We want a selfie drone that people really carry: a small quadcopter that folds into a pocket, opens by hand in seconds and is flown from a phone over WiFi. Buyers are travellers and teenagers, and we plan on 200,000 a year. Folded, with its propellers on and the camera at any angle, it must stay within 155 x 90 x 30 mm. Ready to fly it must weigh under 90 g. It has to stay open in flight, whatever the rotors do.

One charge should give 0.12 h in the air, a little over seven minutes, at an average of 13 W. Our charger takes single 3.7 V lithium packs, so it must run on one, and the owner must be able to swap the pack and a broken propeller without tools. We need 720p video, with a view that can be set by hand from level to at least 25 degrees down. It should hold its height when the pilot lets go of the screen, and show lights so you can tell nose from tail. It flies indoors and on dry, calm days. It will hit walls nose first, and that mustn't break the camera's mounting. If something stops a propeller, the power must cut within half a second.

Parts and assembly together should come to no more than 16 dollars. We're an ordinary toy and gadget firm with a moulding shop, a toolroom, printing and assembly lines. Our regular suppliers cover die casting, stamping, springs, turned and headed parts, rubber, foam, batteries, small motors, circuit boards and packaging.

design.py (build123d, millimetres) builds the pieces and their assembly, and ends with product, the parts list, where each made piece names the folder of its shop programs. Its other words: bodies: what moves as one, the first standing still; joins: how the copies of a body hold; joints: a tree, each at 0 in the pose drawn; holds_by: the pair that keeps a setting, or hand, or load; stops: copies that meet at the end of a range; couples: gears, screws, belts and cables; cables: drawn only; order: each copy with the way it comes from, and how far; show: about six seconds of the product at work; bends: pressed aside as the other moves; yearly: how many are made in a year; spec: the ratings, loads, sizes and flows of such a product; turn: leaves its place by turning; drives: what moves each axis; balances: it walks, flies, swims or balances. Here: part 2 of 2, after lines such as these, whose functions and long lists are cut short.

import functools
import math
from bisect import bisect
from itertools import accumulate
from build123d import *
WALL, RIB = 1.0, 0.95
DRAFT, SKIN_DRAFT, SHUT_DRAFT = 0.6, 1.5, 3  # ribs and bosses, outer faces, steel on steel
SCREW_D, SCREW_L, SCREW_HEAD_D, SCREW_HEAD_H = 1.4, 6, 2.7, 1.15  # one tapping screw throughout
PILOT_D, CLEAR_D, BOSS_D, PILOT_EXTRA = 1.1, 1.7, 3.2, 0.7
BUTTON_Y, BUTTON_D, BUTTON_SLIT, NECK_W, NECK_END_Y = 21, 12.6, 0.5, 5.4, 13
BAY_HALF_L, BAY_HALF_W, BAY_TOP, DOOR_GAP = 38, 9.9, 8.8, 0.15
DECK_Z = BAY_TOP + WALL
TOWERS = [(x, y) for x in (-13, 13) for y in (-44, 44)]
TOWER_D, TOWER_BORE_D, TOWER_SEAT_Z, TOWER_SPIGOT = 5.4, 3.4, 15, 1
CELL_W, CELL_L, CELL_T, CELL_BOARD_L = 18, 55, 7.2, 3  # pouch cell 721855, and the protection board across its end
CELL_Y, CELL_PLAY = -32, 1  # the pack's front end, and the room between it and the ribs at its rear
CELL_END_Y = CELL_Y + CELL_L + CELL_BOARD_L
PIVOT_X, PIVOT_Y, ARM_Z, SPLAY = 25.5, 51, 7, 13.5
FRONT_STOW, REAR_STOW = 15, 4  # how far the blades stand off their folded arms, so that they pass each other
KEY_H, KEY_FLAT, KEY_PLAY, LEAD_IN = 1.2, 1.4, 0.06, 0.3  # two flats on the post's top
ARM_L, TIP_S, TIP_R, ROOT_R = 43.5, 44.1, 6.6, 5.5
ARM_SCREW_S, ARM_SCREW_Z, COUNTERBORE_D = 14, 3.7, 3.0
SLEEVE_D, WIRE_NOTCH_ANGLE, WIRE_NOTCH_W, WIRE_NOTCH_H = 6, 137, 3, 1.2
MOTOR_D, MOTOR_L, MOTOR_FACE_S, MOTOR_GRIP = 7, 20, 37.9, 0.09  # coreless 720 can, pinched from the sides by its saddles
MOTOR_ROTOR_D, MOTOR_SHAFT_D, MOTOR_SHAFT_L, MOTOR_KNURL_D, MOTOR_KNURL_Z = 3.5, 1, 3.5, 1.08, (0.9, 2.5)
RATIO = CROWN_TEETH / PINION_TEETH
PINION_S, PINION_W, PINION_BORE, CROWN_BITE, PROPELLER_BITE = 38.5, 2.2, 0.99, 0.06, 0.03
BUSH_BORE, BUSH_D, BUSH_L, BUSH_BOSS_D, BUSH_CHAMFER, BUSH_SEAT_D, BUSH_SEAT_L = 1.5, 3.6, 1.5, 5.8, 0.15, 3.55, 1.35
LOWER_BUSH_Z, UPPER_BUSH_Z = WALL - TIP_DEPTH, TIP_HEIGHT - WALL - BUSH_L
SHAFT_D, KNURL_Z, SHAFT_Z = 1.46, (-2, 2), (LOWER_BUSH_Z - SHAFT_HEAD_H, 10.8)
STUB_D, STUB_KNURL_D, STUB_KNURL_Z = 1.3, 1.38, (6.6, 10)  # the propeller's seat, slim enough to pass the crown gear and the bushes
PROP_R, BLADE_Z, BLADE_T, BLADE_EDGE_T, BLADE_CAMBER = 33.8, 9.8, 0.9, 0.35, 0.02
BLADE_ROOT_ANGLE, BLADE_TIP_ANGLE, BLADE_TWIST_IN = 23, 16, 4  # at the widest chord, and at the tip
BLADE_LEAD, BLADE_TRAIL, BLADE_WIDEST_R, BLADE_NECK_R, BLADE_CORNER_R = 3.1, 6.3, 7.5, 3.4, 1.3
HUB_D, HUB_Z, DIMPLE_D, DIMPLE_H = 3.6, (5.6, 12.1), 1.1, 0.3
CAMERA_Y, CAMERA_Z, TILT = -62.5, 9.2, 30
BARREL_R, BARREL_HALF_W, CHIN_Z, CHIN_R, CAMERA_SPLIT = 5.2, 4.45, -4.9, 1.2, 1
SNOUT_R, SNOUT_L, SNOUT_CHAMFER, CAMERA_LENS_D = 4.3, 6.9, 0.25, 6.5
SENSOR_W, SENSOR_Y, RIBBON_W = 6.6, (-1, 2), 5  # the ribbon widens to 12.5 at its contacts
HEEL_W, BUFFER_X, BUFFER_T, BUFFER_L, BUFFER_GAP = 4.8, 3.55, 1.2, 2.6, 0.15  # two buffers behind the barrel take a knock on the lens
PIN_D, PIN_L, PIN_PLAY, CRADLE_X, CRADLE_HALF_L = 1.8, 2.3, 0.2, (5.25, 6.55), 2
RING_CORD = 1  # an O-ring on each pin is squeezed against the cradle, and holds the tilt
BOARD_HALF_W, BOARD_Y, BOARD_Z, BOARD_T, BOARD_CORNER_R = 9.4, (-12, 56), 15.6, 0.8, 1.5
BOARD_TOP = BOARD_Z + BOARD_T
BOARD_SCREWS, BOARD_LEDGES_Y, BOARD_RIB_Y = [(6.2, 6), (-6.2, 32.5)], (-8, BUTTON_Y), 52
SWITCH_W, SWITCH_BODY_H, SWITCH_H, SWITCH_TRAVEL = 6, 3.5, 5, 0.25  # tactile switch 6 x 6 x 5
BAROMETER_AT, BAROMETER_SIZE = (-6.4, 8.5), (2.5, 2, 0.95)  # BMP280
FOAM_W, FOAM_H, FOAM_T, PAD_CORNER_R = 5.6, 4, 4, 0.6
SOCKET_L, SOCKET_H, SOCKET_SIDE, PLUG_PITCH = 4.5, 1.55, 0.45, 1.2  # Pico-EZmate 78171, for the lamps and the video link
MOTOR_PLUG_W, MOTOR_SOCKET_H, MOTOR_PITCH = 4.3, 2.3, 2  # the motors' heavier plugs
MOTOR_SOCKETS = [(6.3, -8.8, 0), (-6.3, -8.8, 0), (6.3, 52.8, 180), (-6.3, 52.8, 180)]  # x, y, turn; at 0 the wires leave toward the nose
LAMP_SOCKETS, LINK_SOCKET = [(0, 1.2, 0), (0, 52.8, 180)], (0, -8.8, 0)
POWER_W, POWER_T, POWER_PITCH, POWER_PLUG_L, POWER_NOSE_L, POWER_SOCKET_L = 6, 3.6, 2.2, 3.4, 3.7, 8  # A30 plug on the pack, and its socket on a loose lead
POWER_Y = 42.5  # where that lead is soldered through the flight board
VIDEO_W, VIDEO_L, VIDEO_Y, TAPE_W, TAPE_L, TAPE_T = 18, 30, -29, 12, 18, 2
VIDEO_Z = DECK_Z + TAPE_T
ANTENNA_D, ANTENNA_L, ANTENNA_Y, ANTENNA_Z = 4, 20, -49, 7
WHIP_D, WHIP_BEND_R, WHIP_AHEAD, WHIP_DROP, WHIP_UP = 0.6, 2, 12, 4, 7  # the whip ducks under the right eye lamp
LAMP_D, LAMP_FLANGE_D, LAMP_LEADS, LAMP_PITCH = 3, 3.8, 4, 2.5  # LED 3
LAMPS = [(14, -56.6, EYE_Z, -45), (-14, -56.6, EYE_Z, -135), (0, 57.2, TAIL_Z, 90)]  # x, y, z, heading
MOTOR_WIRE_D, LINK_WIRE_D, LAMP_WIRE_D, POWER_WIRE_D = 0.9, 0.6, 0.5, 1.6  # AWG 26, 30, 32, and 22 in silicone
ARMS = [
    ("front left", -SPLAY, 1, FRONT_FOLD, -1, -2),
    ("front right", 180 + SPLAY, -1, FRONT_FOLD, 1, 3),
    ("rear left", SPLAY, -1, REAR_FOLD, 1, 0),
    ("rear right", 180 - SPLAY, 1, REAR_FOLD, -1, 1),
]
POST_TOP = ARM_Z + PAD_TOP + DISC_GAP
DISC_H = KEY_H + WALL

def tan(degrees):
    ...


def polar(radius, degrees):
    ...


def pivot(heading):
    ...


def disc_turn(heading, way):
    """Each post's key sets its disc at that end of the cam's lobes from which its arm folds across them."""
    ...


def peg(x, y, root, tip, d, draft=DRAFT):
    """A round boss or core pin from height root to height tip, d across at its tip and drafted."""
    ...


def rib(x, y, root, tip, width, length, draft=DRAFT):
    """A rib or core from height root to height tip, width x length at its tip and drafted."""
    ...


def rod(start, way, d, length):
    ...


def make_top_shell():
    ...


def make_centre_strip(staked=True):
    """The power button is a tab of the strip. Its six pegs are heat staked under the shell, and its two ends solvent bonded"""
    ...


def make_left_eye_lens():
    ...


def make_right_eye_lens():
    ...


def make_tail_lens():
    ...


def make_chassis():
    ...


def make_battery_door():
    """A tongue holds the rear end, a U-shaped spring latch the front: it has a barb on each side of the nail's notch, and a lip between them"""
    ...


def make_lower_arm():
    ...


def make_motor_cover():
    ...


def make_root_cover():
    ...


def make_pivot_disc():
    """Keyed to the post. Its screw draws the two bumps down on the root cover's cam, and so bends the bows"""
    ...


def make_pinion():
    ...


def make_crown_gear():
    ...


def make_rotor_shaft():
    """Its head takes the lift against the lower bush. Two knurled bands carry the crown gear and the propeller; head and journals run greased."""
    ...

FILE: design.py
def make_bush():
    """Knurled outside."""
    with BuildPart() as bush:
        with BuildSketch():
            Circle(BUSH_D / 2)
            Circle(BUSH_BORE / 2, mode=Mode.SUBTRACT)
        extrude(amount=BUSH_L)
        chamfer(bush.edges().filter_by(GeomType.CIRCLE), BUSH_CHAMFER)
    return bush.part


def blade_camber(hand, y, xs, lift=lambda x: 0):
    """The arc across a blade at y, through the places xs, raised by lift."""
    angle = BLADE_ROOT_ANGLE + (BLADE_TIP_ANGLE - BLADE_ROOT_ANGLE) * (abs(y) - BLADE_WIDEST_R) / (PROP_R - BLADE_WIDEST_R)
    slope = hand * math.tanh(y / BLADE_TWIST_IN) * tan(angle)
    return Edge.make_spline([Vector(x, y, BLADE_Z - slope * x - BLADE_CAMBER * x * x + lift(x)) for x in xs], parameters=list(range(len(xs))))


BLADE_STATIONS = [2.5 * k for k in range(-17, 18)]


def blade_sheet():
    """The twisted, cambered sheet that both anticlockwise blades are cut from; it thins toward the leading and the trailing edge."""
    sections = []
    for y in BLADE_STATIONS:
        flare = (BLADE_TRAIL - BLADE_LEAD) * (PROP_R - abs(y)) / (PROP_R - BLADE_WIDEST_R) * math.tanh((y / BLADE_TWIST_IN) ** 2)
        middle, half_chord = math.copysign(1, y) * flare / 2, BLADE_LEAD + flare / 2
        half_t = lambda x: (BLADE_T - (BLADE_T - BLADE_EDGE_T) * ((x - middle) / half_chord) ** 8) / 2
        xs = [middle + 1.04 * half_chord * math.sin(math.radians(10 * k)) / math.sin(math.radians(60)) for k in range(-6, 7)]
        top, bottom = blade_camber(1, y, xs, half_t), blade_camber(1, y, xs[::-1], lambda x: -half_t(x))
        sections.append(Wire([top, Edge.make_line(top @ 1, bottom @ 0), bottom, Edge.make_line(bottom @ 1, top @ 0)]))
    return Solid.make_loft(sections)


def make_anticlockwise_propeller():
    """A push fit that fingers pull off. The blades' edges keep the thinnest land that fills"""
    blade = [(BLADE_LEAD, BLADE_NECK_R), (BLADE_TRAIL, BLADE_WIDEST_R), (BLADE_LEAD + 0.1, PROP_R), (-BLADE_LEAD, PROP_R)]
    (foot, head), hub, bore = HUB_Z, HUB_D / 2, (STUB_KNURL_D - PROPELLER_BITE) / 2
    with BuildPart() as propeller:
        with BuildSketch() as plan:
            Polygon(*blade, *((-x, -y) for x, y in blade), align=None)
            fillet(plan.vertices(), BLADE_CORNER_R)
        extrude(amount=head)
        add(blade_sheet(), mode=Mode.INTERSECT)
        with BuildSketch(Plane.XZ) as section:
            Polygon((0, foot), (hub - 0.06, foot), (hub, BLADE_Z), (hub - 0.15, head), (0, head), align=None)
            fillet(section.vertices().group_by(Axis.Y)[-1].sort_by(Axis.X)[-1], 0.8)
        revolve(axis=Axis.Z)
        with BuildSketch(Plane.XZ):
            Polygon((0, foot), (SHAFT_D / 2 + 0.25, foot), (bore, STUB_KNURL_Z[0] + 0.1), (bore, SHAFT_Z[1]), (0, SHAFT_Z[1]), align=None)
        revolve(axis=Axis.Z, mode=Mode.SUBTRACT)
        add(peg(0, 0, head, head - DIMPLE_H, DIMPLE_D, 20), mode=Mode.SUBTRACT)
    return propeller.part


def make_clockwise_propeller():
    with BuildPart() as propeller:
        mirror(make_anticlockwise_propeller(), about=Plane.YZ)
    return propeller.part


# ---------------------------------------------------------------- camera
@functools.cache
def camera_body():
    """A barrel with a square chin, drafted both ways from the tilt axis."""
    lift = BARREL_R * tan(DRAFT)
    with BuildPart() as body:
        with BuildSketch(Plane.YZ) as profile:
            with BuildLine():
                ThreePointArc((BARREL_R, 0), (0, BARREL_R), (-BARREL_R, 0))
                Polyline((-BARREL_R, 0), (0.2 - BARREL_R, CHIN_Z + lift), (0, CHIN_Z - 0.02), (BARREL_R - 0.2, CHIN_Z + lift - 0.02), (BARREL_R, 0))
            make_face()
            fillet([v for v in profile.vertices() if v.Y < -1 and abs(v.X) > 1], CHIN_R)
        extrude(amount=BARREL_HALF_W, both=True)
        with BuildSketch(Plane.XY):
            waist, far = BARREL_HALF_W - 0.005, BARREL_HALF_W - 8 * tan(DRAFT)
            Polygon((waist, 0), (far, 8), (-far, 8), (-waist, 0), (-far, -8), (far, -8), align=None)
        extrude(amount=8, both=True, mode=Mode.INTERSECT)
    return body.part


def camera_pocket(start, end, width):
    """A square, drafted pocket along the lens axis from y = start to its floor at y = end."""
    return rib(0, 0, start, end, width, width).moved(Rot(-90, 0, 0))


def make_camera_housing():
    with BuildPart() as housing:
        add(camera_body())
        split(bisect_by=Plane.XZ.offset(-CAMERA_SPLIT), keep=Keep.TOP)
        with BuildSketch(Plane.XY):
            Polygon((0, 0), (0, -SNOUT_L), (SNOUT_R - SNOUT_CHAMFER, -SNOUT_L), (SNOUT_R, SNOUT_CHAMFER - SNOUT_L), (SNOUT_R + 0.08, 0), align=None)
        revolve(axis=Axis.Y)
        with BuildSketch(Plane.XY):
            pin, end = PIN_D / 2, BARREL_HALF_W + PIN_L
            Polygon((-end, 0), (end, 0), (end, pin - 0.25), (end - 0.25, pin), (0.25 - end, pin), (-end, pin - 0.25), align=None)
        revolve(axis=Axis.X)
        add([camera_pocket(CAMERA_SPLIT, SENSOR_Y[0] - 0.05, SENSOR_W + 0.2), peg(0, 0, 0, -SNOUT_L, CAMERA_LENS_D + 0.1).moved(Rot(-90, 0, 0))], mode=Mode.SUBTRACT)
    return housing.part


def ribbon_notch(more=0.0):
    """Open upward, so that the ribbon is laid in and its wide end passes through nothing."""
    return rib(0, -BARREL_R / 2, 0, BARREL_R + 0.2, RIBBON_W + 0.2 + more, BARREL_R + 1 + more, SHUT_DRAFT).moved(Rot(-90, 0, 0))


def make_camera_back():
    """Closes the housing behind the module. Its two round cheeks turn just clear of the buffers, and the heel between them is the level stop"""
    with BuildPart() as back:
        add(camera_body())
        split(bisect_by=Plane.XZ.offset(-CAMERA_SPLIT), keep=Keep.BOTTOM)
        for side in (-1, 1):
            with BuildSketch(Plane.YZ.offset(side * HEEL_W / 2)):
                with Locations((0, -0.2)):
                    Rectangle(3 * BARREL_R, 2 * BARREL_R, align=(Align.CENTER, Align.MAX))
                Circle(BARREL_R, mode=Mode.SUBTRACT)
            extrude(amount=BARREL_HALF_W, dir=(side, 0, 0), mode=Mode.SUBTRACT)
        add([camera_pocket(0, SENSOR_Y[1] + 0.15, SENSOR_W + 0.2), camera_pocket(0, BARREL_R - 1.9, RIBBON_W + 0.2), ribbon_notch()], mode=Mode.SUBTRACT)
    return back.part


# ---------------------------------------------------------------- board, pads and bought parts
def make_flight_board():
    with BuildPart() as board:
        with BuildSketch():
            with Locations((0, sum(BOARD_Y) / 2)):
                RectangleRounded(2 * BOARD_HALF_W, BOARD_Y[1] - BOARD_Y[0], BOARD_CORNER_R)
            with Locations(*BOARD_SCREWS):
                Circle(CLEAR_D / 2, mode=Mode.SUBTRACT)
        extrude(amount=BOARD_T)
    return board.part


def pad(width, length, thickness):
    with BuildPart() as sheet:
        with BuildSketch():
            RectangleRounded(width, length, PAD_CORNER_R)
        extrude(amount=thickness)
    return sheet.part


def foam_outline():
    half_w, notch = FOAM_W / 2, BAROMETER_SIZE[0] / 2 + 0.05
    side = [(notch, BAROMETER_SIZE[2]), (notch, 0), (half_w, 0), (half_w, FOAM_H)]
    return [*side, *((-x, y) for x, y in reversed(side))]


def make_barometer_foam():
    """A bridge of open-cell foam, glued by its feet; its bare face lies on the sensor's port, so that air gets through."""
    with BuildPart() as bridge:
        with BuildSketch():
            Polygon(*foam_outline(), align=None)
        extrude(amount=FOAM_T)
    return bridge.part


def make_foam_tape():
    return pad(TAPE_W, TAPE_L, TAPE_T)


def make_screw():
    """Pan head with a cross recess."""
    with BuildPart() as screw:
        with BuildSketch(Plane.XZ) as section:
            shank, head = SCREW_D / 2, SCREW_HEAD_D / 2
            Polygon((0, -SCREW_L), (0.15, -SCREW_L), (shank, 0.8 * SCREW_D - SCREW_L), (shank, 0), (head, 0), (head, SCREW_HEAD_H), (0, SCREW_HEAD_H), align=None)
            fillet(section.vertices().group_by(Axis.Y)[-1].sort_by(Axis.X)[-1], 0.45)
        revolve(axis=Axis.Z)
        with BuildSketch(Plane.XY.offset(SCREW_HEAD_H)):
            Rectangle(1.6, 0.4)
            Rectangle(0.4, 1.6)
        extrude(amount=-0.7, mode=Mode.SUBTRACT)
    return screw.part


def make_motor():
    """Can, magnet, end cap and bearings as one body round the rotor; the face is at z = 0"""
    can, shaft, room = MOTOR_D / 2, MOTOR_SHAFT_D / 2 + 0.01, MOTOR_ROTOR_D / 2 + 0.15
    with BuildPart() as motor:
        with BuildSketch(Plane.XZ):
            Polygon((shaft, 0.4), (1.2, 0.4), (1.2, 0), (can - 0.2, 0), (can, -0.2), (can, -MOTOR_L), (0, -MOTOR_L), (0, 2 - MOTOR_L), (room, 2 - MOTOR_L), (room, -1), (shaft, -1), align=None)
        revolve(axis=Axis.Z)
    return motor.part


def make_motor_rotor():
    """Winding and shaft; the shaft is knurled for the pinion."""
    with BuildPart() as rotor:
        with BuildSketch(Plane.XZ):
            coil, shaft = MOTOR_ROTOR_D / 2, MOTOR_SHAFT_D / 2
            Polygon((0, 2.1 - MOTOR_L), (coil, 2.1 - MOTOR_L), (coil, -1.1), (shaft, -1.1), (shaft, MOTOR_SHAFT_L - 0.15), (shaft - 0.15, MOTOR_SHAFT_L), (0, MOTOR_SHAFT_L), align=None)
        revolve(axis=Axis.Z)
        with BuildSketch(Plane.XY.offset(MOTOR_KNURL_Z[0])):
            with PolarLocations(MOTOR_KNURL_D / 2 - 0.1, 8):
                RegularPolygon(0.1, 4)
        extrude(amount=MOTOR_KNURL_Z[1] - MOTOR_KNURL_Z[0])
    return rotor.part


def make_friction_ring():
    with BuildPart() as ring:
        Torus((PIN_D + RING_CORD) / 2, RING_CORD / 2)
    return ring.part


def make_barometer():
    with BuildPart() as sensor:
        Box(*BAROMETER_SIZE, align=(Align.CENTER, Align.CENTER, Align.MIN))
    return sensor.part


def make_camera_module():
    with BuildPart() as module:
        with BuildSketch(Plane.XZ.offset(-SENSOR_Y[0])):
            Rectangle(SENSOR_W, SENSOR_W)
        extrude(amount=SENSOR_Y[0] - SENSOR_Y[1])
        with BuildSketch(Plane.XY):
            face, ring = 0.15 - SNOUT_L, CAMERA_LENS_D / 2
            with BuildLine():
                Polyline((0, face + 0.25), (0, SENSOR_Y[0]), (ring, SENSOR_Y[0]), (ring, face), (ring - 1.1, face), (1.6, face + 0.6))
                TangentArc((0, face + 0.25), (1.6, face + 0.6), tangent=(1, 0))
            make_face()
        revolve(axis=Axis.Y)
    return module.part


RIBBON_SOCKET_Y, COAX_AT, LINK_PADS_Y = 2.5 - VIDEO_L / 2, (5.5, -7), VIDEO_L / 2 - 1.5  # on the video board


def make_video_board():
    """WiFi camera module: ribbon socket, radio under its can, encoder, flash, crystal and coaxial socket."""
    parts = [(0, RIBBON_SOCKET_Y, 13, 4, 1.6), (-2.5, -3.5, 10, 10, 1.8), (-3.5, 6.5, 7, 7, 0.9), (4.5, 6.5, 4, 5, 1.4), (5.5, 0, 2.5, 3.2, 0.8)]
    with BuildPart() as board:
        add(pad(VIDEO_W, VIDEO_L, BOARD_T))
        for x, y, width, length, height in parts:
            with Locations((x, y, BOARD_T + height / 2)):
                Box(width, length, height)
        add(rod((*COAX_AT, BOARD_T), (0, 0, 1), 2.2, 2.6))
    return board.part


def make_antenna():
    with BuildPart() as sleeve:
        Cylinder(ANTENNA_D / 2, ANTENNA_L, rotation=(0, 90, 0))
        chamfer(sleeve.edges().filter_by(GeomType.CIRCLE), 0.8)
        with BuildLine() as whip:
            x = -ANTENNA_L / 2 - WHIP_BEND_R
            FilletPolyline((0, 0, 0), (x, 0, 0), (x, -WHIP_AHEAD, -WHIP_DROP), (x, -WHIP_AHEAD, WHIP_UP), radius=WHIP_BEND_R)
        with BuildSketch(Plane.YZ):
            Circle(WHIP_D / 2)
        sweep(path=whip.line)
    return sleeve.part


def make_cell():
    """The pouch, and the capped protection board that carries its plug."""
    with BuildPart() as cell:
        Box(CELL_W, CELL_L, CELL_T, align=(Align.CENTER, Align.MIN, Align.MIN))
        fillet(cell.edges().filter_by(Axis.Y), 2)
        with BuildSketch(Plane.XZ.offset(-CELL_L)):
            with Locations((0, CELL_T / 2)):
                RectangleRounded(CELL_W - 1, CELL_T - 1, 1)
        extrude(amount=-CELL_BOARD_L)
    return cell.part


def make_lamp():
    with BuildPart() as lamp:
        with BuildSketch(Plane.XZ):
            with BuildLine():
                Polyline((0, 5.16), (0, 0), (LAMP_FLANGE_D / 2, 0), (LAMP_FLANGE_D / 2, 1), (LAMP_D / 2, 1), (LAMP_D / 2, 3.66))
                RadiusArc((0, 5.16), (LAMP_D / 2, 3.66), LAMP_D / 2)
            make_face()
        revolve(axis=Axis.Z)
        with BuildSketch():
            with GridLocations(LAMP_PITCH, 0, 2, 1):
                Rectangle(0.5, 0.5)
        extrude(amount=-LAMP_LEADS)
    return lamp.part


def make_switch():
    with BuildPart() as switch:
        add(pad(SWITCH_W, SWITCH_W, SWITCH_BODY_H))
        add(rod((0, 0, 1.5 - SWITCH_TRAVEL), (0, 0, 1), 3.6, SWITCH_H), mode=Mode.SUBTRACT)
    return switch.part


def make_switch_plunger():
    with BuildPart() as plunger:
        add(rod((0, 0, 1.5), (0, 0, 1), 3.5, SWITCH_H - 1.5))
    return plunger.part


def plug_width(pins):
    return PLUG_PITCH * pins + 0.9


def make_plug(width, height=SOCKET_H):
    """Goes into its socket from above; the side keys let it in one way only."""
    with BuildPart() as plug:
        with BuildSketch(Plane.XY.offset(0.3)):
            with Locations((0, -SOCKET_SIDE / 2)):
                Rectangle(width + 0.02, SOCKET_L - SOCKET_SIDE)
            with Locations((0, -1)):
                Rectangle(width + 2 * SOCKET_SIDE, 0.8)
        extrude(amount=height - 0.2)
    return plug.part


def make_socket(width, height=SOCKET_H):
    with BuildPart() as socket:
        Box(width + 2 * SOCKET_SIDE, SOCKET_L, height, align=(Align.CENTER, Align.CENTER, Align.MIN))
        with BuildSketch(Plane.XY.offset(0.3)):
            with Locations((0, -SOCKET_SIDE / 2)):
                Rectangle(width, SOCKET_L - SOCKET_SIDE)
            with Locations((0, -1)):
                Rectangle(width + 2, 0.8)
        extrude(amount=height, mode=Mode.SUBTRACT)
    return socket.part


def power_nose(more):
    """The plug's nose; two cut corners key it."""
    with BuildSketch() as nose:
        Rectangle(POWER_W - 1.2 + more, POWER_T - 1.2 + more)
        chamfer(nose.vertices().group_by(Axis.Y)[0], 0.6)
    return nose.sketch


def make_power_socket():
    """Hangs on its lead, and comes out of the bay with the cell; its mouth is at z = 0, and its flanks are grooved for finger and thumb."""
    with BuildPart() as socket:
        add(pad(POWER_W, POWER_T, POWER_SOCKET_L))
        extrude(power_nose(0), amount=POWER_NOSE_L + 0.3, mode=Mode.SUBTRACT)
        with BuildSketch(Plane.XZ):
            with Locations((0, POWER_SOCKET_L - 2.2)), GridLocations(POWER_W, 1.2, 2, 3):
                Circle(0.3)
        extrude(amount=POWER_T, both=True, mode=Mode.SUBTRACT)
    return socket.part


def make_cell_plug():
    with BuildPart() as plug:
        add(pad(POWER_W, POWER_T, -POWER_PLUG_L))
        extrude(power_nose(0.02), amount=POWER_NOSE_L)
        chamfer(plug.edges().group_by(Axis.Z)[-1], LEAD_IN)
    return plug.part


# ---------------------------------------------------------------- places
ARM_AT = [Location((*pivot(heading), ARM_Z), heading) for _, heading, *_ in ARMS]
DISC_AT = [Location((*pivot(heading), POST_TOP), disc_turn(heading, way)) for _, heading, way, *_ in ARMS]
ROTOR_AT = [at * Pos(ARM_L, 0, 0) for at in ARM_AT]
PROPELLER_AT = [Location(tuple(at.position), arm[5]) for at, arm in zip(ROTOR_AT, ARMS)]
MOTOR_AT = [at * Pos(MOTOR_FACE_S, 0, 0) * Rot(0, 90, 0) for at in ARM_AT]
LAMP_AT = [Location((x, y, z), heading) * Rot(0, 90, 0) for x, y, z, heading in LAMPS]
SOCKET_AT = [Location((x, y, BOARD_TOP), turn) for x, y, turn in (*MOTOR_SOCKETS, *LAMP_SOCKETS)]
LINK_AT = Location((*LINK_SOCKET[:2], BOARD_TOP), LINK_SOCKET[2])
CAMERA_AT, SWITCH_AT = Pos(0, CAMERA_Y, CAMERA_Z), Pos(0, BUTTON_Y, BOARD_TOP)
POWER_AT = Pos(0, CELL_END_Y + POWER_PLUG_L, WALL + CELL_T / 2) * Rot(-90, 0, 0)

if __name__ == "__main__":
    lower_arm, motor_cover, root_cover, pivot_disc = make_lower_arm(), make_motor_cover(), make_root_cover(), make_pivot_disc()
    motor, motor_rotor, pinion, crown_gear = make_motor(), make_motor_rotor(), make_pinion(), make_crown_gear()
    rotor_shaft, bush, screw, lamp, socket, plug = make_rotor_shaft(), make_bush(), make_screw(), make_lamp(), make_socket(plug_width(2)), make_plug(plug_width(2))
    motor_socket, motor_plug = make_socket(MOTOR_PLUG_W, MOTOR_SOCKET_H), make_plug(MOTOR_PLUG_W, MOTOR_SOCKET_H)
    clockwise, anticlockwise, friction_ring = make_clockwise_propeller(), make_anticlockwise_propeller(), make_friction_ring()
    assembly = Compound(children=[
        make_chassis(),  # Chassis-1
        make_top_shell(),  # Top shell-1
        make_centre_strip(),  # Centre strip-1
        make_battery_door(),  # Battery door-1
        make_left_eye_lens(),  # Left eye lens-1
        make_right_eye_lens(),  # Right eye lens-1
        make_tail_lens(),  # Tail lens-1
        *[at * lower_arm for at in ARM_AT],  # Lower arm
        *[at * motor_cover for at in ARM_AT],  # Motor cover
        *[at * root_cover for at in ARM_AT],  # Root cover
        *[at * Pos(ARM_SCREW_S, 0, ARM_SCREW_Z) * screw for at in ARM_AT],  # Arm screw
        *[at * pivot_disc for at in DISC_AT],  # Pivot disc
        *[at * Pos(0, 0, DISC_H) * screw for at in DISC_AT],  # Pivot screw
        *[at * motor for at, arm in zip(MOTOR_AT, ARMS) if arm[4] > 0],  # Clockwise motor
        *[at * motor_rotor for at, arm in zip(MOTOR_AT, ARMS) if arm[4] > 0],  # Clockwise motor rotor
        *[at * motor for at, arm in zip(MOTOR_AT, ARMS) if arm[4] < 0],  # Anticlockwise motor
        *[at * motor_rotor for at, arm in zip(MOTOR_AT, ARMS) if arm[4] < 0],  # Anticlockwise motor rotor
        *[at * Pos(0, 0, PINION_S - MOTOR_FACE_S) * pinion for at in MOTOR_AT],  # Pinion
        *[at * crown_gear for at in ROTOR_AT],  # Crown gear
        *[at * rotor_shaft for at in ROTOR_AT],  # Rotor shaft
        *[at * Pos(0, 0, z) * bush for z in (LOWER_BUSH_Z, UPPER_BUSH_Z) for at in ROTOR_AT],  # Bush
        *[at * clockwise for at, arm in zip(PROPELLER_AT, ARMS) if arm[4] < 0],  # Clockwise propeller
        *[at * anticlockwise for at, arm in zip(PROPELLER_AT, ARMS) if arm[4] > 0],  # Anticlockwise propeller
        CAMERA_AT * make_camera_housing(),  # Camera housing-1
        CAMERA_AT * make_camera_back(),  # Camera back-1
        CAMERA_AT * make_camera_module(),  # Camera module-1
        *[CAMERA_AT * Pos(side * (BARREL_HALF_W + CRADLE_X[0]) / 2, 0, 0) * Rot(0, 90, 0) * friction_ring for side in (1, -1)],  # Friction ring
        Pos(0, 0, BOARD_Z) * make_flight_board(),  # Flight board-1
        *[Pos(x, y, BOARD_TOP) * screw for x, y in BOARD_SCREWS],  # Board screw
        SWITCH_AT * make_switch(),  # Power switch-1
        SWITCH_AT * make_switch_plunger(),  # Switch plunger-1
        Pos(*BAROMETER_AT, BOARD_TOP) * make_barometer(),  # Barometer-1
        Pos(*BAROMETER_AT, BOARD_TOP) * Rot(90, 0, 0) * Pos(0, 0, -FOAM_T / 2) * make_barometer_foam(),  # Barometer foam-1
        *[at * motor_socket for at in SOCKET_AT[:4]],  # Motor socket
        *[at * motor_plug for at in SOCKET_AT[:4]],  # Motor plug
        *[at * socket for at in SOCKET_AT[4:]],  # Lamp socket
        *[at * plug for at in SOCKET_AT[4:]],  # Lamp plug
        LINK_AT * make_socket(plug_width(3)),  # Video socket-1
        LINK_AT * make_plug(plug_width(3)),  # Video plug-1
        POWER_AT * make_power_socket(),  # Power socket-1
        POWER_AT * make_cell_plug(),  # Cell plug-1
        Pos(0, CELL_Y, WALL) * make_cell(),  # Cell-1
        Pos(0, VIDEO_Y + 4, DECK_Z) * make_foam_tape(),  # Foam tape-1
        Pos(0, VIDEO_Y, VIDEO_Z) * make_video_board(),  # Video board-1
        Pos(0, ANTENNA_Y, ANTENNA_Z) * make_antenna(),  # Antenna-1
        *[at * lamp for at in LAMP_AT[:2]],  # Eye lamp
        LAMP_AT[2] * lamp,  # Tail lamp-1
        *[Pos(x, y, TOWER_SEAT_Z) * Rot(180, 0, 0) * screw for x, y in TOWERS],  # Shell screw
    ])


# ---------------------------------------------------------------- wiring
def world(at, x, y, z):
    return list((at * Pos(x, y, z)).position)


def wire(d, colour, points, first, last):
    """A cable through (body, point) pairs, which leaves along first and arrives along last."""
    spots = [Vector(*point) for _, point in points]
    ways = [Vector(*first), *((b - a).normalized() + (c - b).normalized() for a, b, c in zip(spots, spots[1:], spots[2:])), Vector(*last)]
    return {"d": d, "finish": f"{colour} plastic", "through": [[body, list(spot), list(way.normalized())] for (body, _), spot, way in zip(points, spots, ways)]}


def on_body(*points):
    return [("body", point) for point in points]


def plug_entry(at, across, out=0, pitch=PLUG_PITCH, height=0.95):
    return world(at, across * pitch, -SOCKET_L / 2 - out, height)


def into_plug(at):
    return at.y_axis.direction


def motor_wires(k):
    """The plus lead, red or white, goes to pin 1; the minus lead, blue or black, to the switch on pin 2."""
    name, heading, way, _, spin, _ = ARMS[k]
    side = math.copysign(1, pivot(heading)[0])
    for lead, colour in zip((-1, 1), ("red", "blue") if spin > 0 else ("white", "black")):
        z = lead * (MOTOR_WIRE_D / 2 + 0.03)
        entry = functools.partial(plug_entry, SOCKET_AT[k], lead / 2, pitch=MOTOR_PITCH, height=1.3)
        inside = [(MOTOR_FACE_S - MOTOR_L, 2.4), (10, 3.4), (2, 3.8), polar(3.8, 100), polar(5, WIRE_NOTCH_ANGLE), polar(7, 152)]
        points = [(f"{name} arm", world(ARM_AT[k], x, way * y, z)) for x, y in inside]
        if k < 2:
            points += on_body((side * 16.2, -48.4, 8.8 + z), (side * 12.6, -52.2 - z, 13.4 + z), (side * 8 + 1.2 * z, -48, 17.2), (side * 7 + 1.2 * z, -37, 17.8), entry(6))
        else:
            points += on_body((side * 16.6, 47.6, 8.5 + z), (side * 15, 52.5, 10.6 + z), (side * 13.4, 57.3, 12.6 + 1.2 * z), (side * 9 - 1.4 * z, 59.3 + side * z, 15.4 + 1.2 * z))
        points += on_body(entry())
        yield wire(MOTOR_WIRE_D, colour, points, -ARM_AT[k].x_axis.direction, into_plug(SOCKET_AT[k]))


def lamp_wires(k):
    socket_at, side = SOCKET_AT[4 + k // 2], math.copysign(1, LAMPS[k][0])
    for lead, colour in ((-1, "red"), (1, "white")):
        start = world(LAMP_AT[k], lead * LAMP_PITCH / 2, 0, -LAMP_LEADS)
        if k < 2:
            way = [(side * 7.5 + lead * 0.4, -51.5, 11.6 - lead * 0.5), (side * 4.6 + lead * 0.4, -47, 16.6), (side * 4.2 + lead * 0.3, -33, 19), (side * 1.2 + lead * 0.4, -9, 19.6 + side * 0.5)]
        else:
            way = [(-lead * PLUG_PITCH / 2, y, z) for y, z in ((50.6, 8.2), (54, 11.3), (58.3, 14.6))]
        yield wire(LAMP_WIRE_D, colour, on_body(start, *way, plug_entry(socket_at, lead / 2)), -LAMP_AT[k].z_axis.direction, into_plug(socket_at))


VIDEO_TOP = VIDEO_Z + BOARD_T
POWER_LOOP = [(4.2, 42.6, 3.8), (7.2, 47.4, 3.4), (4.2, 52.3, 7.1), (POWER_PITCH / 2, 47.4, 10.7)]  # lets the socket come 19 out of the bay, where fingers part it from the cell
RIBBON_LOOP = [(0, -54.3, 12), (0, -53.8, 17.5), (0, -50, 20.8), (0, -34, 21), (0, -32, 19), (0, -34, 17), (0, -46, 16.6), (0, -47.6, 15), (0, -46, 13.4)]  # 60 long, folded over the video board
# Supply: the cell gives 3.7 V (3.3 to 4.2): 3.7 A in hover, 7.3 A flat out, and 14 A for the tenths of a second in which all four rotors speed up.
# The cell and its plug bear 15 A; an AWG 22 lead brings the current to the flight board, where all of it passes a 1 milliohm shunt.
# Cell rail, 13.6 A at its peak: four 5 A low-side switches, one for each motor (1.7 A flat out, 3.4 A at its peak), by 4 A plugs and AWG 26 pairs through the arm roots.
# A blocked rotor shows at the shunt's amplifier as 3 A more than the throttle asks for; the controller then opens all four switches within 0.2 s.
# Switched rail, 3.7 V 0.4 A, behind the power latch: video board by the three-wire link (supply, ground, commands), and three lamps by their pairs;
# the two eye lamps' pairs are crimped together in one plug.
# 3.0 V rail, 20 mA, from the regulator: controller, inertial sensor, barometer and shunt amplifier on the board; the power switch is a controller input.
# The camera hangs on the video board by its ribbon, the antenna by its coaxial lead. There are no brakes or encoders, and the stop button is the app's.
CABLES = [
    *(cable for k in range(4) for cable in motor_wires(k)),
    *(cable for k in range(3) for cable in lamp_wires(k)),
    *(wire(LINK_WIRE_D, colour, on_body((k * PLUG_PITCH, VIDEO_Y + LINK_PADS_Y, VIDEO_TOP), plug_entry(LINK_AT, k)), (0, 0, 1), (0, 1, 0)) for k, colour in ((-1, "red"), (0, "black"), (1, "yellow"))),
    *(wire(POWER_WIRE_D, colour, on_body(world(POWER_AT, lead * POWER_PITCH / 2, 0, POWER_SOCKET_L), *((lead * x, y, z) for x, y, z in POWER_LOOP), (lead * POWER_PITCH / 2, POWER_Y, BOARD_Z)), (0, 1, 0), (0, 0, 1))
      for lead, colour in ((1, "red"), (-1, "black"))),
    wire(0.2, "orange", [("camera", world(CAMERA_AT, 0, SENSOR_Y[1], 0)), ("camera", world(CAMERA_AT, 0, BARREL_R + 0.5, 0)), *on_body(*RIBBON_LOOP, (0, VIDEO_Y + RIBBON_SOCKET_Y - 2, VIDEO_TOP + 0.8))], (0, 1, 0), (0, 1, 0)),
    wire(0.8, "black", on_body((COAX_AT[0], VIDEO_Y + COAX_AT[1] - 1.1, VIDEO_TOP + 2.2), (6.8, -44, 14.8), (8.2, -47.8, 13.4), (11.4, -49, 12), (13.4, -49, 9), (ANTENNA_L / 2, ANTENNA_Y, ANTENNA_Z)), (0, -1, 0), (-1, 0, 0)),
]

# ---------------------------------------------------------------- the product
UP, DOWN, TAIL = [0, 0, 1], [0, 0, -1], [0, 1, 0]
SHELL_PINK, SMOOTH_PINK, ARM_PINK, BLADE_PINK, MILKY = "#f2a3a6 plastic", "#f9b4b5 plastic", "#ee9a9e plastic", "#f3b5c8 plastic", "#d9c0d2 plastic"
PROPELLERS = ["Clockwise propeller-1", "Anticlockwise propeller-1", "Anticlockwise propeller-2", "Clockwise propeller-2"]
LAMP_COPIES = ["Eye lamp-1", "Eye lamp-2", "Tail lamp-1"]
PLUGGED = [(f"{kind} socket-{n}", f"{kind} plug-{n}") for kind, count in (("Motor", 4), ("Lamp", 2), ("Video", 1)) for n in range(1, count + 1)]
# Seen from its shaft, each motor turns against its propeller: the crown gear reverses it.
MOTORS = [(f"{hand} motor-{n}", f"{hand} motor rotor-{n}") for hand, n in (("Anticlockwise", 1), ("Clockwise", 1), ("Clockwise", 2), ("Anticlockwise", 2))]
MOTOR = "coreless brushed motor 720, 7 x 20 mm, 3.7 V, 60000 rpm, 0.4 ohm, 6.5 W, knurled shaft"
CLOCKWISE_MOTOR, ANTICLOCKWISE_MOTOR = f"{MOTOR}, clockwise, red and blue leads", f"{MOTOR}, anticlockwise, white and black leads"
SCREW = {"bought": f"TAPPING {SCREW_D}x{SCREW_L}", "finish": "nickel"}
SWITCH = {"bought": "tactile switch 6 x 6 x 5, 2.6 N, 12 V 50 mA", "finish": "black plastic", "grams": 0.1}


def made(name, material, finish, **more):
    return {name: {"folder": name.lower().replace(" ", "_"), "material": material, "finish": finish, **more}}


def bought(name, what, finish, grams):
    return {name: {"bought": what, "finish": finish, "grams": grams}}


def put(copies, way=UP, travel=30):
    return {"put": [copies] if isinstance(copies, str) else copies, "from": way, "travel": travel}


def each(name, count=4):
    return [f"{name}-{n}" for n in range(1, count + 1)]


def stowed(arm):
    """The turn of a rotor that lays its blades nearly along its arm, ready for folding."""
    name, heading, _, _, _, blades = arm
    off = (FRONT_STOW if "front" in name else REAR_STOW) * math.copysign(1, pivot(heading)[0])
    return (heading - off - blades) % 180 - 90


def arm_joints(k):
    name, _, way, fold, _, _ = ARMS[k]
    return [
        {"name": f"{name} fold", "type": "hinge", "on": "body", "moves": f"{name} arm", "at": list(ARM_AT[k].position), "axis": [0, 0, way], "range": [0, fold],
         "after": {f"{name} rotor": stowed(ARMS[k])}, "holds_by": [f"Pivot disc-{k + 1}", f"Root cover-{k + 1}"]},
        {"name": f"{name} rotor", "type": "hinge", "on": f"{name} arm", "moves": f"{name} propeller", "at": list(ROTOR_AT[k].position), "axis": UP},
        {"name": f"{name} motor", "type": "hinge", "on": f"{name} arm", "moves": f"{name} motor rotor", "at": list(MOTOR_AT[k].position), "axis": list(ARM_AT[k].x_axis.direction)},
    ]

def arm_joins(n):
    return [
        [f"Bush-{n}", f"Lower arm-{n}", "press"], [f"Bush-{n + 4}", f"Motor cover-{n}", "press"], [f"Motor cover-{n}", f"Lower arm-{n}", "snap"],
        [f"Pinion-{n}", MOTORS[n - 1][1], "press"], [f"Crown gear-{n}", f"Rotor shaft-{n}", "press"],
        [PROPELLERS[n - 1], f"Rotor shaft-{n}", "press"],
    ]


def arm_steps(n):
    return [
        {"group": f"motor {n}", "steps": [{"put": list(MOTORS[n - 1])}, put(f"Pinion-{n}", list(ARM_AT[n - 1].x_axis.direction), 6)]},
        {"group": f"shaft {n}", "steps": [{"put": [f"Rotor shaft-{n}"]}, put(f"Bush-{n}"), put(f"Crown gear-{n}")]},
        {"group": f"cover {n}", "steps": [{"put": [f"Motor cover-{n}"]}, put(f"Bush-{n + 4}", DOWN)]},
        {"group": f"arm {n}", "steps": [{"put": [f"Lower arm-{n}"]}, put(f"@shaft {n}"), put(f"@motor {n}"), put(f"@cover {n}"), put(f"Root cover-{n}"), put(f"Arm screw-{n}")]},
    ]


def rotors(turns, stow=False):
    return {f"{arm[0]} rotor": 360 * turns * arm[4] + stow * stowed(arm) for arm in ARMS}


def folds(end, share):
    return {f"{arm[0]} fold": share * arm[3] for arm in ARMS if end in arm[0]}


product = {
    "name": "Foldable pocket selfie quadcopter",
    "yearly": 200000,
    "pieces": {
        **made("Chassis", "ABS", ARM_PINK),
        **made("Top shell", "ABS", SHELL_PINK),
        **made("Centre strip", "ABS", SMOOTH_PINK, set=True),
        **made("Battery door", "ABS", ARM_PINK),
        **made("Left eye lens", "PC", MILKY),
        **made("Right eye lens", "PC", MILKY),
        **made("Tail lens", "PC", MILKY),
        **made("Lower arm", "ABS", ARM_PINK),
        **made("Motor cover", "ABS", ARM_PINK),
        **made("Root cover", "ABS", ARM_PINK),
        **made("Pivot disc", "acetal (POM)", "white plastic", flexible=True),  # only its two bows bend, upward by 0.22 at rest and 0.5 on the lobes
        **made("Pinion", "PA6", "white plastic"),
        **made("Crown gear", "acetal (POM)", "white plastic"),
        **made("Rotor shaft", "stainless steel 304", "stainless steel"),
        **made("Bush", "brass C260", "brass"),
        **made("Clockwise propeller", "PP", BLADE_PINK),
        **made("Anticlockwise propeller", "PP", BLADE_PINK),
        **made("Camera housing", "ABS", ARM_PINK),
        **made("Camera back", "ABS", ARM_PINK),
        **made("Flight board", "FR4", "green"),
        **made("Barometer foam", "foam", "black foam"),
        **made("Foam tape", "foam", "white foam"),
        **{name: SCREW for name in ("Arm screw", "Pivot screw", "Board screw", "Shell screw")},
        **bought("Clockwise motor", CLOCKWISE_MOTOR, "nickel", 2.7),
        **bought("Clockwise motor rotor", CLOCKWISE_MOTOR, "copper", 0.7),
        **bought("Anticlockwise motor", ANTICLOCKWISE_MOTOR, "nickel", 2.7),
        **bought("Anticlockwise motor rotor", ANTICLOCKWISE_MOTOR, "copper", 0.7),
        **bought("Camera module", "camera module 720p, 2.8 V 0.1 W, with lens and 60 mm ribbon", "black plastic", 0.4),
        **bought("Video board", "video circuit board with 2.4 GHz WiFi radio, 720p, 3.7 V 1 W", "#1d3f73 plastic", 2.6),
        **bought("Antenna", "sleeve antenna 2.4 GHz with coaxial lead", "black plastic", 0.5),
        **bought("Cell", "lithium polymer battery 721855, 3.7 V 0.5 Ah 30C, with protection board and thermistor", "aluminium", 13.5),
        **bought("Cell plug", "A30 plug, 2 pins, 15 A", "white plastic", 0.2),
        **bought("Power socket", "A30 socket, 2 pins, 15 A", "white plastic", 0.3),
        **bought("Motor socket", "top-entry board socket, 2 pins, 2 mm pitch, 4 A", "black plastic", 0.06),
        **bought("Motor plug", "top-entry crimp plug, 2 pins, 2 mm pitch, 4 A", "white plastic", 0.06),
        **bought("Lamp socket", "Pico-EZmate socket 78171, 2 pins, 2.5 A", "black plastic", 0.03),
        **bought("Lamp plug", "Pico-EZmate plug 78172, 2 pins, 2.5 A", "white plastic", 0.03),
        **bought("Video socket", "Pico-EZmate socket 78171, 3 pins, 2 A", "black plastic", 0.04),
        **bought("Video plug", "Pico-EZmate plug 78172, 3 pins, 2 A", "white plastic", 0.04),
        **bought("Barometer", "pressure sensor BMP280, 3 V", "nickel", 0.01),
        "Friction ring": {"bought": f"ORING {PIN_D}x{RING_CORD}", "finish": "black rubber"},
        "Power switch": SWITCH,
        "Switch plunger": SWITCH,
        "Eye lamp": {"bought": "LED 3", "finish": "clear"},
        "Tail lamp": {"bought": "LED 3", "finish": "red plastic"},
    },
    "bodies": {
        "body": ["Chassis-1"],
        **{f"{arm[0]} arm": [f"{piece}-{n}" for piece in ("Lower arm", "Motor cover", "Root cover", "Arm screw", "Bush")] + [f"Bush-{n + 4}", MOTORS[n - 1][0]] for n, arm in enumerate(ARMS, 1)},
        **{f"{arm[0]} propeller": [PROPELLERS[n - 1], f"Rotor shaft-{n}", f"Crown gear-{n}"] for n, arm in enumerate(ARMS, 1)},
        **{f"{arm[0]} motor rotor": [MOTORS[n - 1][1], f"Pinion-{n}"] for n, arm in enumerate(ARMS, 1)},
        "camera": ["Camera housing-1", "Camera back-1", "Camera module-1", *each("Friction ring", 2)],
        "plunger": ["Switch plunger-1"],
    },
    "joins": [
        *(join for n in range(1, 5) for join in arm_joins(n)),
        ["Centre strip-1", "Top shell-1", "stake"],
        ["Centre strip-1", "Top shell-1", "glue"],
        ["Battery door-1", "Chassis-1", "snap"],
        *([pane, "Top shell-1", "glue"] for pane in ("Left eye lens-1", "Right eye lens-1", "Tail lens-1")),
        *([copy, "Chassis-1", "glue"] for copy in (*LAMP_COPIES, "Antenna-1", "Foam tape-1")),
        ["Video board-1", "Foam tape-1", "glue"],  # the tape sticks by its own two faces, to board and chassis
        ["Camera back-1", "Camera housing-1", "glue"],
        ["Barometer foam-1", "Flight board-1", "glue"],
        *([copy, "Flight board-1", "solder"] for copy in ("Power switch-1", "Barometer-1", *(socket for socket, _ in PLUGGED))),
        ["Cell plug-1", "Cell-1", "solder"],
        *([plug, socket, "press"] for socket, plug in (*PLUGGED, ("Power socket-1", "Cell plug-1"))),  # plugs that a hand pushes home and pulls out
    ],
    "joints": [
        *(joint for k in range(4) for joint in arm_joints(k)),
        {"name": "camera tilt", "type": "hinge", "on": "body", "moves": "camera", "at": [0, CAMERA_Y, CAMERA_Z], "axis": [1, 0, 0], "range": [0, TILT], "holds_by": ["Friction ring-1", "Chassis-1"]},
        {"name": "switch travel", "type": "slide", "on": "body", "moves": "plunger", "at": list(SWITCH_AT.position), "axis": DOWN, "range": [0, SWITCH_TRAVEL]},  # a finger works it through the strip's bending button tab
    ],
    "stops": [
        *({"joint": f"{arm[0]} fold", "at": end, "between": [f"Lower arm-{n}", "Chassis-1"]} for n, arm in enumerate(ARMS, 1) for end in (0, arm[3])),
        {"joint": "camera tilt", "at": 0, "between": ["Camera back-1", "Chassis-1"]},
        {"joint": "camera tilt", "at": TILT, "between": ["Camera housing-1", "Chassis-1"]},
    ],
    "couples": [{"follows": f"{arm[0]} motor", "drive": f"{arm[0]} rotor", "ratio": -RATIO, "between": [f"Pinion-{n}", f"Crown gear-{n}"]} for n, arm in enumerate(ARMS, 1)],
    "bends": [[f"Pivot disc-{n}", f"Root cover-{n}"] for n in range(1, 5)],
    # at the rotor shaft: 1.3 A lasting, 3.4 A while speeding up, and full speed under the propeller's load
    "drives": [{"joint": f"{arm[0]} rotor", "by": list(MOTORS[n - 1]), "rated": 0.0018, "peak": 0.005, "speed": 95000, "brake": False} for n, arm in enumerate(ARMS, 1)],
    "balances": True,
    "cables": CABLES,
    "order": [
        *(step for n in range(1, 5) for step in arm_steps(n)),
        {"group": "board", "steps": [{"put": ["Flight board-1"]}, put([socket for socket, _ in PLUGGED]), put(["Power switch-1", "Switch plunger-1"]), put("Barometer-1"), put("Barometer foam-1")]},
        {"group": "camera", "steps": [{"put": ["Camera housing-1"]}, put("Camera module-1", TAIL), put("Camera back-1", TAIL), put("Friction ring-1", [1, 0, 0]), put("Friction ring-2", [-1, 0, 0])]},
        {"group": "lid", "steps": [
            {"put": ["Top shell-1"]}, put("Centre strip-1"),
            {"put": ["Left eye lens-1"], "path": [[0, 4, 0], [0, 0, -20]]},
            {"put": ["Right eye lens-1"], "path": [[0, 4, 0], [0, 0, -20]]},
            {"put": ["Tail lens-1"], "path": [[0, -4, 0], [0, 0, -20]]},
            {"put": ["@camera"], "path": [[0, 0, -1.1], [0, 10, 0], [0, 0, -20]]},
        ]},
        {"group": "pack", "steps": [{"put": ["Cell-1"]}, put("Cell plug-1", TAIL, 10), put("Power socket-1", TAIL, 10)]},  # the socket is plugged on below the belly, at the end of its lead
        {"put": ["Chassis-1"]},
        *(put(f"@arm {n}") for n in range(1, 5)),
        put(each("Pivot disc")), put(each("Pivot screw")),
        put("@board"), put(each("Board screw", 2)),
        put("Foam tape-1"), put("Video board-1"), put("Antenna-1"), put(LAMP_COPIES[:2]),
        {"put": ["Tail lamp-1"], "path": [[0, 0, 4], [0, 12, 0], [0, 0, 20]]},
        put([plug for _, plug in PLUGGED]),
        # The lid lies upside down ahead of the nose while the camera's ribbon is latched into the open video board; the friction rings keep the camera in it as it is turned over.
        put("@lid", UP, 40), put(each("Shell screw"), DOWN),
        put(PROPELLERS), put("@pack", DOWN),
        {"put": ["Battery door-1"], "turn": {"at": [0, BAY_HALF_L, WALL], "axis": [1, 0, 0], "angle": 9}, "from": [0, -1, -tan(9)], "travel": 20},
    ],
    "show": [
        {"light": True, "seconds": 0.3},
        {"move": {**rotors(4), "camera tilt": TILT}, "seconds": 2, "steady": True},
        {"move": {**rotors(4, stow=True), "camera tilt": 0}, "seconds": 0.5},
        {"move": folds("rear", 1), "seconds": 0.8},  # the rear arms go in first, and come out last
        {"move": folds("front", 1), "seconds": 0.8},
        {"move": folds("front", 0), "seconds": 0.7},
        {"move": folds("rear", 0), "seconds": 0.7},
        {"move": rotors(6), "seconds": 0.9, "steady": True},
    ],
    "spec": {"grams": 77.3, "volts": 3.7, "watts": 13, "run_hours": 0.12},
}
